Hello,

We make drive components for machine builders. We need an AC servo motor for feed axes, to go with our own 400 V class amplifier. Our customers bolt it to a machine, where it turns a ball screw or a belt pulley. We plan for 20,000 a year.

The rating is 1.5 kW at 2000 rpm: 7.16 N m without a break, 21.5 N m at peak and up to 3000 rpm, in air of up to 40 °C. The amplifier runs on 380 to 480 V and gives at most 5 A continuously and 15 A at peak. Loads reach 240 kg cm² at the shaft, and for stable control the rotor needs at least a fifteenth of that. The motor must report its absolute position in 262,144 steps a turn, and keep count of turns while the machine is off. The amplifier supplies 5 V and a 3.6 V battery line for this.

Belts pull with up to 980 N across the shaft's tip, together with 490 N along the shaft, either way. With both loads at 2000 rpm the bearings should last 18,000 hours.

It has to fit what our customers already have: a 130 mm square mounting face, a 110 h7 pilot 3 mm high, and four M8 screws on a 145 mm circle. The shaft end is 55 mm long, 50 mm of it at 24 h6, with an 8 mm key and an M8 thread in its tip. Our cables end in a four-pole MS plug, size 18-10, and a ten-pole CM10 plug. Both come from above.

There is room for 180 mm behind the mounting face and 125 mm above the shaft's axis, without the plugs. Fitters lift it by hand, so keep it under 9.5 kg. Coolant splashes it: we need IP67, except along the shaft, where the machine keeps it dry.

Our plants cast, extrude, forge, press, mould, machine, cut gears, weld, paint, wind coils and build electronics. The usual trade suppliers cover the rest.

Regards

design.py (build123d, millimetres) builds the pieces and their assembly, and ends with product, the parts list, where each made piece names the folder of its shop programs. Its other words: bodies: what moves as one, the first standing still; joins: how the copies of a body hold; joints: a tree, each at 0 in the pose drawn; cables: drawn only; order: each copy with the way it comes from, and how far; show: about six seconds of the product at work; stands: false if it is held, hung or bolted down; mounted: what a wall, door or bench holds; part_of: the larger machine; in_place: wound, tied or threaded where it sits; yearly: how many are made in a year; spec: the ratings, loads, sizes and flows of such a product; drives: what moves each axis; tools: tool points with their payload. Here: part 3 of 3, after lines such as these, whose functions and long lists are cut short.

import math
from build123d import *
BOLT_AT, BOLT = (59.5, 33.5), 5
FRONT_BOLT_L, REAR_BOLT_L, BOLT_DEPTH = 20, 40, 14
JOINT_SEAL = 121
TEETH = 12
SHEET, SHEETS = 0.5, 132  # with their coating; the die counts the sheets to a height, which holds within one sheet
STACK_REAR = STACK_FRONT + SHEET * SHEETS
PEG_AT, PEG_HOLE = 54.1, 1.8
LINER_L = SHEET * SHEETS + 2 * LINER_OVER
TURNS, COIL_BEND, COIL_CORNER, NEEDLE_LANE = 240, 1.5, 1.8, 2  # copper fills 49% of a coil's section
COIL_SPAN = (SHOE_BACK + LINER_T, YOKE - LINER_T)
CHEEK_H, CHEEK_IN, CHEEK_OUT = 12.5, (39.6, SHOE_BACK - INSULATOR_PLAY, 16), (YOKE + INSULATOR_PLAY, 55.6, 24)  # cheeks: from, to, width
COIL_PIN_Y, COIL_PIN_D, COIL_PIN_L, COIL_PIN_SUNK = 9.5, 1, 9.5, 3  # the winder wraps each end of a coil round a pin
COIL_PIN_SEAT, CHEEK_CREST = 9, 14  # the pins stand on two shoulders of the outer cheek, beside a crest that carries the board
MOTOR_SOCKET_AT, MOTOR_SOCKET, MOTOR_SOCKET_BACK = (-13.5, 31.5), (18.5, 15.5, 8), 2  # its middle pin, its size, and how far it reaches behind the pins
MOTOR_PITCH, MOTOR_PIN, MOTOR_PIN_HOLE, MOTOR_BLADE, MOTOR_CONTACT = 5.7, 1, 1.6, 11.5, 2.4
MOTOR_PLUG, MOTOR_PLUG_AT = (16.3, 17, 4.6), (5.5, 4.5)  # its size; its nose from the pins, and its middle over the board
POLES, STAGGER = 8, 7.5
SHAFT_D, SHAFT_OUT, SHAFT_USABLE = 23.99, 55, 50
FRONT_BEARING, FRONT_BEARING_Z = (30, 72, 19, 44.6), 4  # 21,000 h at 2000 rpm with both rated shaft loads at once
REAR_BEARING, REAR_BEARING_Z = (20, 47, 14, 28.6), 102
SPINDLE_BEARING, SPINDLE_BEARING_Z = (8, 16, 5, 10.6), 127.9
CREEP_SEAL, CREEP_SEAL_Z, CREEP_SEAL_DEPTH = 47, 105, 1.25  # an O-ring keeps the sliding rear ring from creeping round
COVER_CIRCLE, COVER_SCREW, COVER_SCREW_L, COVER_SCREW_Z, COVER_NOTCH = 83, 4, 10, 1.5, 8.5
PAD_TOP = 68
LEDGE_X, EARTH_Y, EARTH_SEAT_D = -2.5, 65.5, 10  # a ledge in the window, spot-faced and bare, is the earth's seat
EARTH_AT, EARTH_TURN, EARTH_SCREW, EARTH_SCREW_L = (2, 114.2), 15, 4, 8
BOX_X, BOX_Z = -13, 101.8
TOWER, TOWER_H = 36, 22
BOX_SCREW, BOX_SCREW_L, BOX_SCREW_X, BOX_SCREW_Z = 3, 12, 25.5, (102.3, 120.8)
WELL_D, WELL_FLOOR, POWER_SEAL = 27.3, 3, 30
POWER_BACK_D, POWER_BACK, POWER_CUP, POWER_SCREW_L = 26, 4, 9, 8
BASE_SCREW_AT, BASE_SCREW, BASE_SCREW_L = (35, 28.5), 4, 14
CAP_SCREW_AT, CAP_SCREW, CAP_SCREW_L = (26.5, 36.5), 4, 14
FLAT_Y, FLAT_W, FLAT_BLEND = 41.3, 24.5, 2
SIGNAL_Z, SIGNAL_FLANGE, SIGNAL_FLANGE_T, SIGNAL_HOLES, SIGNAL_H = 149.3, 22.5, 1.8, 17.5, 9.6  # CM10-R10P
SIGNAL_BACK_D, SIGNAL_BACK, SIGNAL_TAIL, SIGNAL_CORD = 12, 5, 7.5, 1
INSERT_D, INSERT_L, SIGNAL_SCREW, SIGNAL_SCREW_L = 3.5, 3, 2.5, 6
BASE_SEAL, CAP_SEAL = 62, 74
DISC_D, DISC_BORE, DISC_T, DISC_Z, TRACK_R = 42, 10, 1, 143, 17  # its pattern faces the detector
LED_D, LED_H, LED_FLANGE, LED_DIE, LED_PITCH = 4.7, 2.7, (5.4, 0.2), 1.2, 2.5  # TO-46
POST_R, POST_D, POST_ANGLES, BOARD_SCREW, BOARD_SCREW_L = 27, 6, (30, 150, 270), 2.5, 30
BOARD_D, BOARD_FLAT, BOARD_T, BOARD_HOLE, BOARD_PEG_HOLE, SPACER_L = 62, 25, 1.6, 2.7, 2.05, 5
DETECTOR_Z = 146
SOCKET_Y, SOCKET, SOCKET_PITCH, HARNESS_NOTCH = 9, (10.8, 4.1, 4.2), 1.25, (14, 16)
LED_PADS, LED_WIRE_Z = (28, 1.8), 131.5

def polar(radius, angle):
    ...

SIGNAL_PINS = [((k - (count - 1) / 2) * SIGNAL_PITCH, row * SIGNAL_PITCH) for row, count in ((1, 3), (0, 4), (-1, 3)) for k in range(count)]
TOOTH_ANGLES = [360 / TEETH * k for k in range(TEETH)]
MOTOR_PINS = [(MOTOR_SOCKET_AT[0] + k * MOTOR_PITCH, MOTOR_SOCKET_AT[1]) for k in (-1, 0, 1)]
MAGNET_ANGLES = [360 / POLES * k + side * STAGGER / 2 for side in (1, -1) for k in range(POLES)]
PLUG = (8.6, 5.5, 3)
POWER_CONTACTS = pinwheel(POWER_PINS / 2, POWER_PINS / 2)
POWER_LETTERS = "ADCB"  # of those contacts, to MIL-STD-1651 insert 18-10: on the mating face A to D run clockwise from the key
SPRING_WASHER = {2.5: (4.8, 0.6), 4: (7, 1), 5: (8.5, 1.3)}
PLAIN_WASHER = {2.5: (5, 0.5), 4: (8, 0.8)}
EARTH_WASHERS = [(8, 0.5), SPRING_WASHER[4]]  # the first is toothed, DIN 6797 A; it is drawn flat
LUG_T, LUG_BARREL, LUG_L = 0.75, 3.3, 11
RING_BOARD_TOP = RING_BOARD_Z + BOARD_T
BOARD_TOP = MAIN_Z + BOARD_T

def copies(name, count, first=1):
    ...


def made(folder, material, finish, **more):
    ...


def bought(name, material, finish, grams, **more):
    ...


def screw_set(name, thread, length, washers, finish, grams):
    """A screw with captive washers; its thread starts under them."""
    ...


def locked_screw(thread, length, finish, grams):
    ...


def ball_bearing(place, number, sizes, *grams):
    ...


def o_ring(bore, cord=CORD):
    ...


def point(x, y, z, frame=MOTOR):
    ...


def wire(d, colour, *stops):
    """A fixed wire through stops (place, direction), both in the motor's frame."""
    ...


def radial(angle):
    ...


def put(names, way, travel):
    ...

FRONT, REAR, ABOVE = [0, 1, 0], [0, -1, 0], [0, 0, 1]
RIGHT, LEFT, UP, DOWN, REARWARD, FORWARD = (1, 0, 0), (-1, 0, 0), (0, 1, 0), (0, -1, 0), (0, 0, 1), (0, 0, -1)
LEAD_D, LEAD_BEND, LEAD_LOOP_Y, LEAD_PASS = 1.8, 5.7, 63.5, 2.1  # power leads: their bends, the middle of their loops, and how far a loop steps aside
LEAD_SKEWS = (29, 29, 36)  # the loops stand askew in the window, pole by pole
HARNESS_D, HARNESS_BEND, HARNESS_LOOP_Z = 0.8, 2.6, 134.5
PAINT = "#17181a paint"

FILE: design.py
STATOR_SHEETS, ROTOR_SHEETS = copies("Stator lamination", SHEETS), copies("Rotor lamination", SHEETS)
POWER_RECEPTACLE = ["Power receptacle shell-1", "Power receptacle insert-1", *copies("Power receptacle pin", 4)]
SIGNAL_RECEPTACLE = ["Encoder receptacle shell-1", "Encoder receptacle insert-1", *copies("Encoder receptacle pin", 10)]
POWER_NAME = "power receptacle MS3102A18-10P, 4 pins, 500 V 23 A"
SIGNAL_NAME = "encoder receptacle CM10-R10P, 10 pins, 3 A"
HEADER_NAME = "board stacking header 2x4, 2 mm pitch, 5 mm high, 2 A"
MOTOR_SOCKET_NAME = "keyed power header, 3 poles, 5.7 mm pitch, side entry, 600 V 23 A, 150 C"
MOTOR_PLUG_NAME = "keyed crimp plug with latch, 3 poles, 5.7 mm pitch, 600 V 23 A, 150 C"
MOTOR_PLUG_SET = ["Motor plug-1", *copies("Motor plug contact", 3)]
MOTOR_SOCKET_SET = ["Motor socket-1", *copies("Motor socket pin", 3)]
COIL_PIN_COPIES = copies("Coil pin", 2 * TEETH)


def to_cup(pin, colour, *stops):
    """A power lead through those stops in the rear bracket's window, then forward through the terminal box and up into the solder cup of that letter."""
    u, v = POWER_CONTACTS[POWER_LETTERS.index(pin)]
    x, y, z = BOX_X + u, PAD_TOP + TOWER_H - POWER_CUP, BOX_Z - v
    (x0, y0, z0), _ = stops[-1]
    halfway = ((x0 + x) / 2, (y0 + y) / 2, (z0 + z) / 2), (round((x - x0) / 7, 2), 1, round((z - z0) / 7, 2))
    return wire(LEAD_D, colour, *stops, halfway, ((x, y, z), UP), ((x, y + 2, z), UP))


def phase_lead(pole, pin, aside, colour):
    """From a pole of the plug round a loop, which lets the box stand 30 off while the plug goes in."""
    (x, y0), y, z, r, (u, w) = MOTOR_PINS[pole], LEAD_LOOP_Y, RING_BOARD_TOP + MOTOR_PLUG_AT[1], LEAD_BEND, polar(1, -90 - LEAD_SKEWS[pole])
    stops = [((x, y0 + MOTOR_PLUG_AT[0] + MOTOR_PLUG[1], z), UP)]
    for quarter in range(5):
        (cos, sin), step = polar(1, 90 * quarter), aside * LEAD_PASS * quarter / 4
        out = r * (1 - cos)
        stops.append(((x + out * u - step * w, y + r * sin, z + out * w + step * u), (round(sin * u, 2), round(cos, 2), round(sin * w, 2))))
    return to_cup(pin, colour, *stops)


def earth_lead(pin):
    """From its terminal round a loop behind the phases, then up between them."""
    u, v = polar(LUG_L, EARTH_TURN)
    x, y, z, r = EARTH_AT[0] - u, EARTH_Y + LUG_BARREL / 2, EARTH_AT[1] + v, LEAD_BEND
    rise = MOTOR_SOCKET_AT[0] + MOTOR_PITCH / 2
    return to_cup(pin, "green plastic", ((x, y, z), LEFT), ((rise - r, y, z + 0.6), LEFT), ((rise - 2 * r, y - r, z + 0.6), DOWN), ((rise - r, y - 2 * r, z + 0.6), RIGHT), ((rise, y - r, z - 1), (0, 1, -0.5)))


def coil_tail(angle, side):
    """From the coil's corner to its pin."""
    place = lambda x, y, z: (*polar(math.hypot(x, y), angle + side * math.degrees(math.atan2(y, x))), STACK_REAR + z)
    start, end = place(COIL_SPAN[1] - 1.5, COIL_PIN_Y - 1, COIL_PIN_SEAT + 0.8), place(PEG_AT, COIL_PIN_Y, COIL_PIN_SEAT + 1.5)
    way = [round(b - a, 2) for a, b in zip(start, end)]
    return wire(0.5, "copper", (start, way), (end, way))


def harness_wire(k, pin, colour):
    """From the encoder receptacle round a loop, which lets the cap stand 50 off while the plug goes in."""
    x, row = SIGNAL_PINS[pin]
    y, z, r = FLAT_Y - SIGNAL_TAIL, SIGNAL_Z - row, HARNESS_BEND
    plug = (k - 2.5) * SOCKET_PITCH, SOCKET_Y + PLUG[1] - 1, BOARD_TOP + SOCKET[2] / 2
    return wire(HARNESS_D, colour, ((x, y, z), DOWN), ((x, y - r, z - r), FORWARD), ((x, y - r, HARNESS_LOOP_Z), FORWARD), ((x, y - 2 * r, HARNESS_LOOP_Z - r), DOWN),
                ((x, y - 3 * r, HARNESS_LOOP_Z), REARWARD), ((x, y - 3 * r, DETECTOR_Z + BOARD_T), REARWARD), (plug, DOWN))


def led_wire(side, colour):
    x, y = LED_PADS[0], side * LED_PADS[1]
    return wire(HARNESS_D, colour, ((TRACK_R + 0.25, side * LED_PITCH / 2, LED_WIRE_Z), RIGHT), ((x - 3.5, y, LED_WIRE_Z), RIGHT), ((x, y, LED_WIRE_Z + 3.5), REARWARD), ((x, y, DETECTOR_Z), REARWARD))


product = {
    "name": "AC servo motor, 1.5 kW, 2000 rpm, 400 V class",
    "yearly": 20000,
    "pieces": {
        "Frame": made("frame", "aluminium 6063-T6", PAINT),
        "Front bracket": made("front_bracket", "aluminium A380", PAINT),
        "Bearing cover": made("bearing_cover", "aluminium A380", "#77787a aluminium"),
        "Rear bracket": made("rear_bracket", "aluminium A380", PAINT),
        "Terminal box": made("terminal_box", "aluminium A380", PAINT),
        "Stator lamination": made("stator_lamination", "electrical steel M400-50A", "grey steel"),
        "Slot liner": made("slot_liner", "PPSU", "#d9c9a0 plastic"),
        "Slot wedge": made("slot_wedge", "PPS-GF40", "#cdbb92 plastic"),
        "Tooth insulator": made("tooth_insulator", "PPS-GF40", "#cdbb92 plastic"),
        "Connection board": made("connection_board", "FR4", "green"),
        "Shaft": made("shaft", "steel C45", "bright steel"),
        "Rotor lamination": made("rotor_lamination", "electrical steel M400-50A", "grey steel"),
        "Balance ring": made("balance_ring", "stainless steel 304", "stainless steel"),
        "Coupling slider": made("coupling_slider", "PPSU", "#d9c9a0 plastic"),  # PEEK
        "Encoder base": made("encoder_base", "aluminium A380", PAINT),
        "Encoder spindle": made("encoder_spindle", "stainless steel 303", "stainless steel"),
        "Optics holder": made("optics_holder", "PBT-GF30", "black plastic"),
        "Detector board": made("detector_board", "FR4", "green"),
        "Main board": made("main_board", "FR4", "green"),
        "Encoder cap": made("encoder_cap", "PBT-GF30 V0", "#26272a plastic"),
        "Nameplate": made("nameplate", "PET", "#ecebe2 plastic"),
        "Caution label": made("caution_label", "PET", "#ecebe2 plastic"),
        "Coil": bought(f"enamelled copper wire 0.4 mm, class F, {TURNS} turns", "copper", "copper", 52),  # the wire is bought, the coil wound here
        "Coil pin": bought("bobbin terminal pin 1 x 9.5 with knurled foot, tinned brass, 10 A", "brass", "tin", 0.06),
        "Motor socket": bought(MOTOR_SOCKET_NAME, "PPS-GF40", "black plastic", 2.4),
        "Motor socket pin": bought(MOTOR_SOCKET_NAME, "brass", "tin", 0.16),
        "Motor plug": bought(MOTOR_PLUG_NAME, "PPS-GF40", "black plastic", 1.6),
        "Motor plug contact": bought(MOTOR_PLUG_NAME, "brass", "tin", 0.4),
        "Magnet": bought("sintered NdFeB arc magnet N38SH, R35 x 3.5 x 32.8, nickel plated", "NdFeB", "nickel", 18),
        "Rotor band": bought("glass-fibre banding tape 0.3 mm, epoxy impregnated", "glass fibre", "#c9b97a plastic", 10),
        **ball_bearing("Front", 6306, FRONT_BEARING, 100, 250),
        **ball_bearing("Rear", 6204, REAR_BEARING, 31, 75),
        **ball_bearing("Spindle", 688, SPINDLE_BEARING, 1.2, 2.6),
        "Shaft circlip": bought("shaft circlip DIN 471 30 x 1.5, groove 28.6 x 1.6", "spring steel", "blackened spring steel", 3.2, flexible=True),
        "Spindle spacer": bought("bearing shim ring 8 x 10 x 0.5", "stainless steel 304", "stainless steel", 0.11),
        "Spindle circlip": bought("shaft circlip DIN 471 8 x 0.8, groove 7.6 x 0.9", "spring steel", "blackened spring steel", 0.24, flexible=True),
        "Rear wave washer": bought("wave spring washer for bearing 6204, 46.6 x 39.2 x 0.6, 90 N", "spring steel", "bright steel", 2.3, flexible=True),
        "Rear shim": bought("shim ring DIN 988 37 x 47 x 0.5", "spring steel", "bright steel", 2.5),
        "Spindle wave washer": bought("wave spring washer for a 16 mm bore, 15.6 x 12.8 x 0.2, 20 N", "spring steel", "bright steel", 0.1, flexible=True),
        "Output key": bought("parallel key DIN6885 A 8 x 7 x 36, steel C45", "steel C45", "bright steel", 15),
        "Core key": bought("parallel key DIN6885 A 10 x 8 x 63, steel C45", "steel C45", "bright steel", 38),
        "Bracket dowel": {"bought": "ISO2338 3x8"},
        "Base dowel": {"bought": "ISO2338 3x8"},
        "Front bolt": locked_screw(BOLT, FRONT_BOLT_L, "blackened steel", 4.4),
        "Rear bolt": screw_set("socket cap screw M5x40 with captive spring washer and locking patch", BOLT, REAR_BOLT_L, [SPRING_WASHER[5]], "blackened steel", 7.7),
        "Cover screw": locked_screw(COVER_SCREW, COVER_SCREW_L, "blackened steel", 1.9),  # tightened to 1.2 N m: the four clamp the outer ring with 6 kN
        "Box screw": locked_screw(BOX_SCREW, BOX_SCREW_L, "blackened steel", 1),
        "Power screw": locked_screw(BOX_SCREW, POWER_SCREW_L, "zinc steel", 0.8),
        "Earth screw": screw_set("pan head screw M4x8 with captive spring and toothed washers and locking patch", EARTH_SCREW, EARTH_SCREW_L, EARTH_WASHERS, "zinc steel", 1.8),
        "Base screw": screw_set("socket cap screw M4x14 with captive spring washer", BASE_SCREW, BASE_SCREW_L, [SPRING_WASHER[4]], "blackened steel", 2.4),

        # tightened to 0.4 N m, and the boards' screws to 0.15, which keeps the resin under 15 MPa
        "Cap screw": screw_set("pan head screw M4x14 with captive spring and plain washers", CAP_SCREW, CAP_SCREW_L, [PLAIN_WASHER[4], SPRING_WASHER[4]], "zinc steel", 2.3),
        "Signal screw": screw_set("pan head screw M2.5x6 with captive spring and plain washers", SIGNAL_SCREW, SIGNAL_SCREW_L, [PLAIN_WASHER[2.5], SPRING_WASHER[2.5]], "zinc steel", 0.45),
        "Board screw": screw_set("pan head screw M2.5x30 with captive spring and plain washers", BOARD_SCREW, BOARD_SCREW_L, [PLAIN_WASHER[2.5], SPRING_WASHER[2.5]], "zinc steel", 1.3),
        "Threaded insert": {"bought": "INSERT M2.5x3"},
        "Bracket O-ring": o_ring(JOINT_SEAL),
        "Cover O-ring": o_ring(FRONT_BEARING[1]),
        "Bearing O-ring": o_ring(CREEP_SEAL),
        "Box O-ring": bought("O-ring 38 x 1.5, NBR 70", "rubber NBR", "black rubber", 0.3),
        "Power O-ring": o_ring(POWER_SEAL),
        "Base O-ring": o_ring(BASE_SEAL),
        "Cap O-ring": o_ring(CAP_SEAL),
        "Signal O-ring": o_ring(SIGNAL_BACK_D, SIGNAL_CORD),
        "Earth terminal": bought("bare crimp ring terminal M4, 0.5-1.5 mm2", "copper, tinned", "tin", 0.56),
        "Power receptacle shell": bought(POWER_NAME, "aluminium", "#c9c8b4 nickel", 16),
        "Power receptacle insert": bought(POWER_NAME, "PBT-GF30 V0", "black plastic", 7),
        "Power receptacle pin": bought(POWER_NAME, "brass", "silver", 1),
        "Encoder receptacle shell": bought(SIGNAL_NAME, "zinc", "#c9c8b4 nickel", 9),
        "Encoder receptacle insert": bought(SIGNAL_NAME, "PBT-GF30 V0", "#3a2c14 plastic", 1),
        "Encoder receptacle pin": bought(SIGNAL_NAME, "brass", "gold", 0.05),
        "Code disc": bought("chrome-on-glass code disc 42 x 10 x 1, absolute and 1024-line tracks", "glass", "clear", 3.3),
        "Turn magnet": bought("NdFeB disc magnet 6 x 2, N35SH, magnetised diametrically, nickel plated", "NdFeB", "nickel", 0.42),
        "LED": bought("infrared point-source LED 850 nm, 0.05 mm emitter, TO-46 with flat window, 1.4 V 20 mA", "steel", "gold", 0.25),
        "Lens": bought("collimating singlet lens 6 mm, plano-convex, f 6 mm, glass", "glass", "clear", 0.2),
        "Detector chip": bought("18-bit opto encoder chip with photodiode array, clear TSSOP-14, 3.3 V", "epoxy", "black plastic", 0.06),
        "Reticle": bought("chrome-on-glass index reticle 4 x 4 x 0.5, sold with the code disc", "glass", "clear", 0.02),
        "Board spacer": bought("round spacer M2.5 x 5, bore 2.7, outside 5, brass", "brass", "nickel", 0.6),
        "Stacking header": bought(HEADER_NAME, "pbt", "black plastic", 0.22),
        "Header pin": bought(HEADER_NAME, "brass", "gold", 0.02),
        "Harness socket": bought("keyed board socket JST GH, 6 pins, side entry, 1 A", "pa6", "white plastic", 0.2),
        "Harness plug": bought("keyed crimp plug JST GH, 6 pins, 1 A", "pbt", "white plastic", 0.15),
    },
    "bodies": {
        "stator": ["Frame-1"],
        "rotor": ["Shaft-1", "Output key-1", "Core key-1", *ROTOR_SHEETS, *copies("Balance ring", 2), *copies("Magnet", 2 * POLES), "Rotor band-1", "Front bearing inner-1",
                  "Rear bearing inner-1", "Shaft circlip-1", "Coupling slider-1", "Encoder spindle-1", *copies("Spindle bearing inner", 2), "Spindle spacer-1", "Spindle circlip-1", "Code disc-1", "Turn magnet-1"],
    },
    "joins": [
        *[[a, b, "weld"] for a, b in zip(STATOR_SHEETS, STATOR_SHEETS[1:])],  # six seams along the grooves in the stack's rim
        *[[sheet, "Frame-1", "press"] for sheet in STATOR_SHEETS],  # the frame is shrunk on at 150 C
        # liners, wedges and insulators are bonded by the varnish that impregnates the whole winding
        *[[liner, STATOR_SHEETS[SHEETS // 2], "glue"] for liner in copies("Slot liner", TEETH)],
        *[[wedge, liner, "glue"] for wedge, liner in zip(copies("Slot wedge", TEETH), copies("Slot liner", TEETH))],
        *[[name, STATOR_SHEETS[0], "glue"] for name in copies("Tooth insulator", TEETH)],
        *[[name, STATOR_SHEETS[-1], "glue"] for name in copies("Tooth insulator", TEETH, TEETH + 1)],
        *[[f"Coil-{k % TEETH + 1}", f"Tooth insulator-{k + 1}", "tie"] for k in range(2 * TEETH)],  # wound on under tension
        *[[pin, f"Tooth insulator-{TEETH + 1 + k // 2}", "press"] for k, pin in enumerate(COIL_PIN_COPIES)],
        *[[pin, "Connection board-1", "solder"] for pin in (*COIL_PIN_COPIES, *MOTOR_SOCKET_SET[1:])],
        *[[contact, body, "press"] for body, *contacts in (MOTOR_SOCKET_SET, MOTOR_PLUG_SET) for contact in contacts],
        *[[name, unit[1], "press"] for unit in (POWER_RECEPTACLE, SIGNAL_RECEPTACLE) for name in (unit[0], *unit[2:])],  # the receptacles come so
        ["Motor plug-1", "Motor socket-1", "press"],  # it is held by its own latch
        # packs, rings and the rear bearing go on warm, the front bearing is pressed on through its inner ring, and the keys are tapped in
        *[[name, "Shaft-1", "press"] for name in (*ROTOR_SHEETS, *copies("Balance ring", 2), "Output key-1", "Core key-1", "Front bearing inner-1", "Rear bearing inner-1")],
        # each magnet is bonded to all the sheets under it, and the band is wound on wet and cured
        *[[f"Magnet-{k + 1}", ROTOR_SHEETS[SHEETS // 4 + k // POLES * SHEETS // 2], "glue"] for k in range(2 * POLES)],
        *[["Rotor band-1", name, "tie"] for name in (*copies("Magnet", 2 * POLES), *copies("Balance ring", 2))],
        *[[name, "Frame-1", "press"] for name in copies("Bracket dowel", 2)],
        ["Base dowel-1", "Encoder base-1", "press"],
        *[[name, "Encoder spindle-1", "press"] for name in copies("Spindle bearing inner", 2)],
        ["Spindle bearing outer-2", "Encoder base-1", "glue"],
        ["Code disc-1", "Encoder spindle-1", "glue"],
        ["Turn magnet-1", "Encoder spindle-1", "glue"],
        ["LED-1", "Optics holder-1", "glue"],
        ["Lens-1", "Optics holder-1", "glue"],
        ["Detector chip-1", "Detector board-1", "solder"],
        ["Reticle-1", "Detector chip-1", "glue"],
        *[[pin, board, "solder"] for pin in copies("Header pin", 8) for board in ("Detector board-1", "Main board-1")],
        ["Harness socket-1", "Main board-1", "solder"],
        ["Harness plug-1", "Harness socket-1", "press"],  # it is held by its own latch
        *[[name, "Encoder cap-1", "press"] for name in copies("Threaded insert", 4)],  # knurled, and melted in
        ["Nameplate-1", "Frame-1", "glue"],
        ["Caution label-1", "Encoder cap-1", "glue"],
    ],
    "joints": [{"name": "shaft", "type": "hinge", "on": "stator", "moves": "rotor", "at": point(0, 0, FRONT_BEARING_Z), "axis": FRONT}],
    # direct drive, 3000 rpm: with hot magnets, and less the losses, 4.1 A give 7.2 N m and 12.8 A give 21.6
    "drives": [{"joint": "shaft", "by": ["Coil-1", "Magnet-1"], "rated": 7.16, "peak": 21.5, "speed": 18000, "brake": False}],
    "tools": [{"on": "Shaft-1", "at": point(0, 0, -SHAFT_OUT), "payload_kg": 100}],
    # Supply rails, all from the separate amplifier, which also holds the fuses, the overload trip, the stop circuit and the dynamic brake:
    #   motor: three phases, 400 V class, 4.1 A rated, 12.8 A peak, on power pins A, B, C (23 A); leads of 0.75 mm2 to the keyed plug on the connection board;
    #     each coil has one pin on its phase's layer and the other on the star point's. Earth: pin D, by its own lead to a bare seat on the rear bracket.
    #   encoder: 5 V, 0.15 A, with 0 V, shield, battery and the RS-485 pair; six wires from the encoder receptacle to the main board's plug.
    #   3.3 V, 0.1 A, from the main board's regulator through the stacking header to the detector chip, and by two wires to the LED, 20 mA.
    #   3.3 V, 6 mA, for controller and turn sensor, from a second regulator, which the 5 V rail feeds; only without that does the 3.6 V battery, with 20 uA.
    "cables": [
        # receptacle, leads, plug and earth terminal are one harness, made on the bench; plug and terminal pass down through the box
        # all ends are soldered or crimped; the sleeves over the joints and the wraps round the coils' pins aren't drawn
        phase_lead(2, "A", 1, "red plastic"),
        phase_lead(1, "B", -1, "white plastic"),
        phase_lead(0, "C", -1, "black plastic"),
        earth_lead("D"),
        *[coil_tail(angle, side) for angle in TOOTH_ANGLES for side in (-1, 1)],
        *[harness_wire(k, pin, f"{colour} plastic") for k, (pin, colour) in enumerate(zip((3, 7, 4, 5, 9, 6), ("red", "black", "blue", "yellow", "orange", "grey")))],
        led_wire(1, "red plastic"),
        led_wire(-1, "black plastic"),
    ],
    "order": [
        {"group": "connections", "steps": [{"put": ["Connection board-1"]}, put(MOTOR_SOCKET_SET, REAR, 5)]},
        {"group": "wound stator", "steps": [
            {"put": STATOR_SHEETS[:1]},
            *[put(sheet, REAR, 3) for sheet in STATOR_SHEETS[1:]],
            put(copies("Slot liner", TEETH), REAR, LINER_L),
            put(copies("Tooth insulator", TEETH), FRONT, 5),
            put(copies("Tooth insulator", TEETH, TEETH + 1), REAR, 5),
            put(COIL_PIN_COPIES, REAR, 8),
            {"put": copies("Coil", TEETH), "in_place": "wound"},
            put(copies("Slot wedge", TEETH), FRONT, LINER_L + CHEEK_H),
            put("@connections", REAR, 5),
        ]},
        {"group": "rotor", "steps": [
            {"put": ["Shaft-1"]},
            put("Balance ring-1", REAR, 100),
            put("Core key-1", ABOVE, 30),
            *[put(sheet, REAR, 96 - k * SHEET) for k, sheet in enumerate(ROTOR_SHEETS)],
            put("Balance ring-2", REAR, 30),
            *[put(f"Magnet-{k + 1}", radial(MAGNET_ANGLES[k]), 6) for k in range(2 * POLES)],
            {"put": ["Rotor band-1"], "in_place": "wound"},
            put(["Rear bearing inner-1", "Rear bearing outer-1"], REAR, 22),
        ]},
        {"group": "front end", "steps": [
            {"put": ["Front bracket-1"]},
            put(["Front bearing inner-1", "Front bearing outer-1"], FRONT, 28),
            put("Cover O-ring-1", FRONT, 12),
            put("Bearing cover-1", FRONT, 10),
            put(copies("Cover screw", 4), FRONT, 20),
            put("Bracket O-ring-1", REAR, 12),
            put("@rotor", REAR, 82),
            put("Shaft circlip-1", FRONT, 62),
        ]},
        {"group": "rear end", "steps": [
            {"put": ["Rear bracket-1"]},
            put("Rear shim-1", FRONT, 27),
            put("Rear wave washer-1", FRONT, 27),
            put("Bearing O-ring-1", FRONT, 12),
        ]},
        {"group": "box", "steps": [
            {"put": ["Terminal box-1"]},
            put("Power O-ring-1", ABOVE, 5),
            put(POWER_RECEPTACLE, ABOVE, 12),
            put(copies("Power screw", 4), ABOVE, 28),
            put("Box O-ring-1", [0, 0, -1], 4),
        ]},
        {"group": "optics", "steps": [{"put": ["Optics holder-1"]}, put("LED-1", FRONT, 10), put("Lens-1", REAR, 10)]},
        {"group": "spindle", "steps": [{"put": ["Encoder spindle-1"]}, put(["Code disc-1", "Turn magnet-1"], REAR, 6)]},
        {"group": "boards", "steps": [
            {"put": ["Detector board-1"]},
            put("Detector chip-1", FRONT, 5),
            put("Reticle-1", FRONT, 5),
            put(["Stacking header-1", *copies("Header pin", 8)], REAR, 5),
            put(copies("Board spacer", 3), REAR, 5),
            put("Main board-1", REAR, 5),
            put("Harness socket-1", REAR, 5),
        ]},
        # the finished encoder is run against a master; its error over a turn, the turn magnet's angle, and later its offset to the poles, go into its memory
        {"group": "encoder", "steps": [
            {"put": ["Encoder base-1"]},
            put(["Base dowel-1", "Base O-ring-1"], FRONT, 10),
            put(["Spindle bearing inner-2", "Spindle bearing outer-2"], FRONT, 20),
            put("@optics", REAR, 18),
            put("@spindle", REAR, 26),
            put("Spindle wave washer-1", FRONT, 15),
            put(["Spindle bearing inner-1", "Spindle bearing outer-1"], FRONT, 15),
            put("Spindle spacer-1", FRONT, 10),
            put("Spindle circlip-1", FRONT, 10),
            put("@boards", REAR, 5),
            put(copies("Board screw", 3), REAR, 35),
        ]},
        {"group": "cap", "steps": [
            {"put": ["Encoder cap-1"]},
            put([*copies("Threaded insert", 4), "Signal O-ring-1"], ABOVE, 6),
            put(SIGNAL_RECEPTACLE, ABOVE, 10),
            put(copies("Signal screw", 4), ABOVE, 15),
        ]},
        {"put": ["Frame-1"]},
        put("@wound stator", REAR, 86),
        put("Bracket dowel-1", FRONT, 8),
        put(["Bracket dowel-2", "Bracket O-ring-2"], REAR, 16),
        put("@front end", FRONT, 110),
        put(copies("Front bolt", 4), FRONT, 32),
        put("@rear end", REAR, 30),
        put(copies("Rear bolt", 4), REAR, 45),
        put(MOTOR_PLUG_SET, ABOVE, 35),
        put("Earth terminal-1", ABOVE, 6),
        put("Earth screw-1", ABOVE, 12),
        put("@box", ABOVE, 10),
        put(copies("Box screw", 4), ABOVE, 30),
        put("Coupling slider-1", REAR, 12),
        put("@encoder", REAR, 10),
        put(copies("Base screw", 4), REAR, 45),
        put("Cap O-ring-1", REAR, 30),
        put("Harness plug-1", ABOVE, 8),
        put("@cap", REAR, 32),
        put(copies("Cap screw", 4), REAR, 40),
        put("Output key-1", ABOVE, 10),
        put("Nameplate-1", [1, 0, 0], 5),
        put("Caution label-1", REAR, 5),
    ],
    "show": [
        {"move": {"shaft": 90}, "seconds": 0.8},
        {"move": {"shaft": 180}, "seconds": 0.8},
        {"move": {"shaft": -90}, "seconds": 1.4},
        {"move": {"shaft": 1080}, "seconds": 3, "steady": True},
    ],
    "stands": False,
    "mounted": ["Front bracket-1"],
    "part_of": "machine feed axis",
    "spec": {
        "grams": 8300,
        "size": [130, 217.5, 176],
        "mates": [["Front bracket-1", "PCD 145"], ["Shaft-1", "M8"]],
        "volts": 400, "watts": 1500,
        "ip": 67,  # except along the shaft, where this version has no lip seal
        "loads": [
            {"on": "Shaft-1", "newtons": 980, "way": [0, 0, -1], "at": point(0, 0, -SHAFT_OUT)},
            {"on": "Shaft-1", "newtons": 490, "way": REAR, "at": point(0, 0, -SHAFT_OUT)},
            {"joint": "shaft", "newton_metres": 21.5},
        ],
    },
}
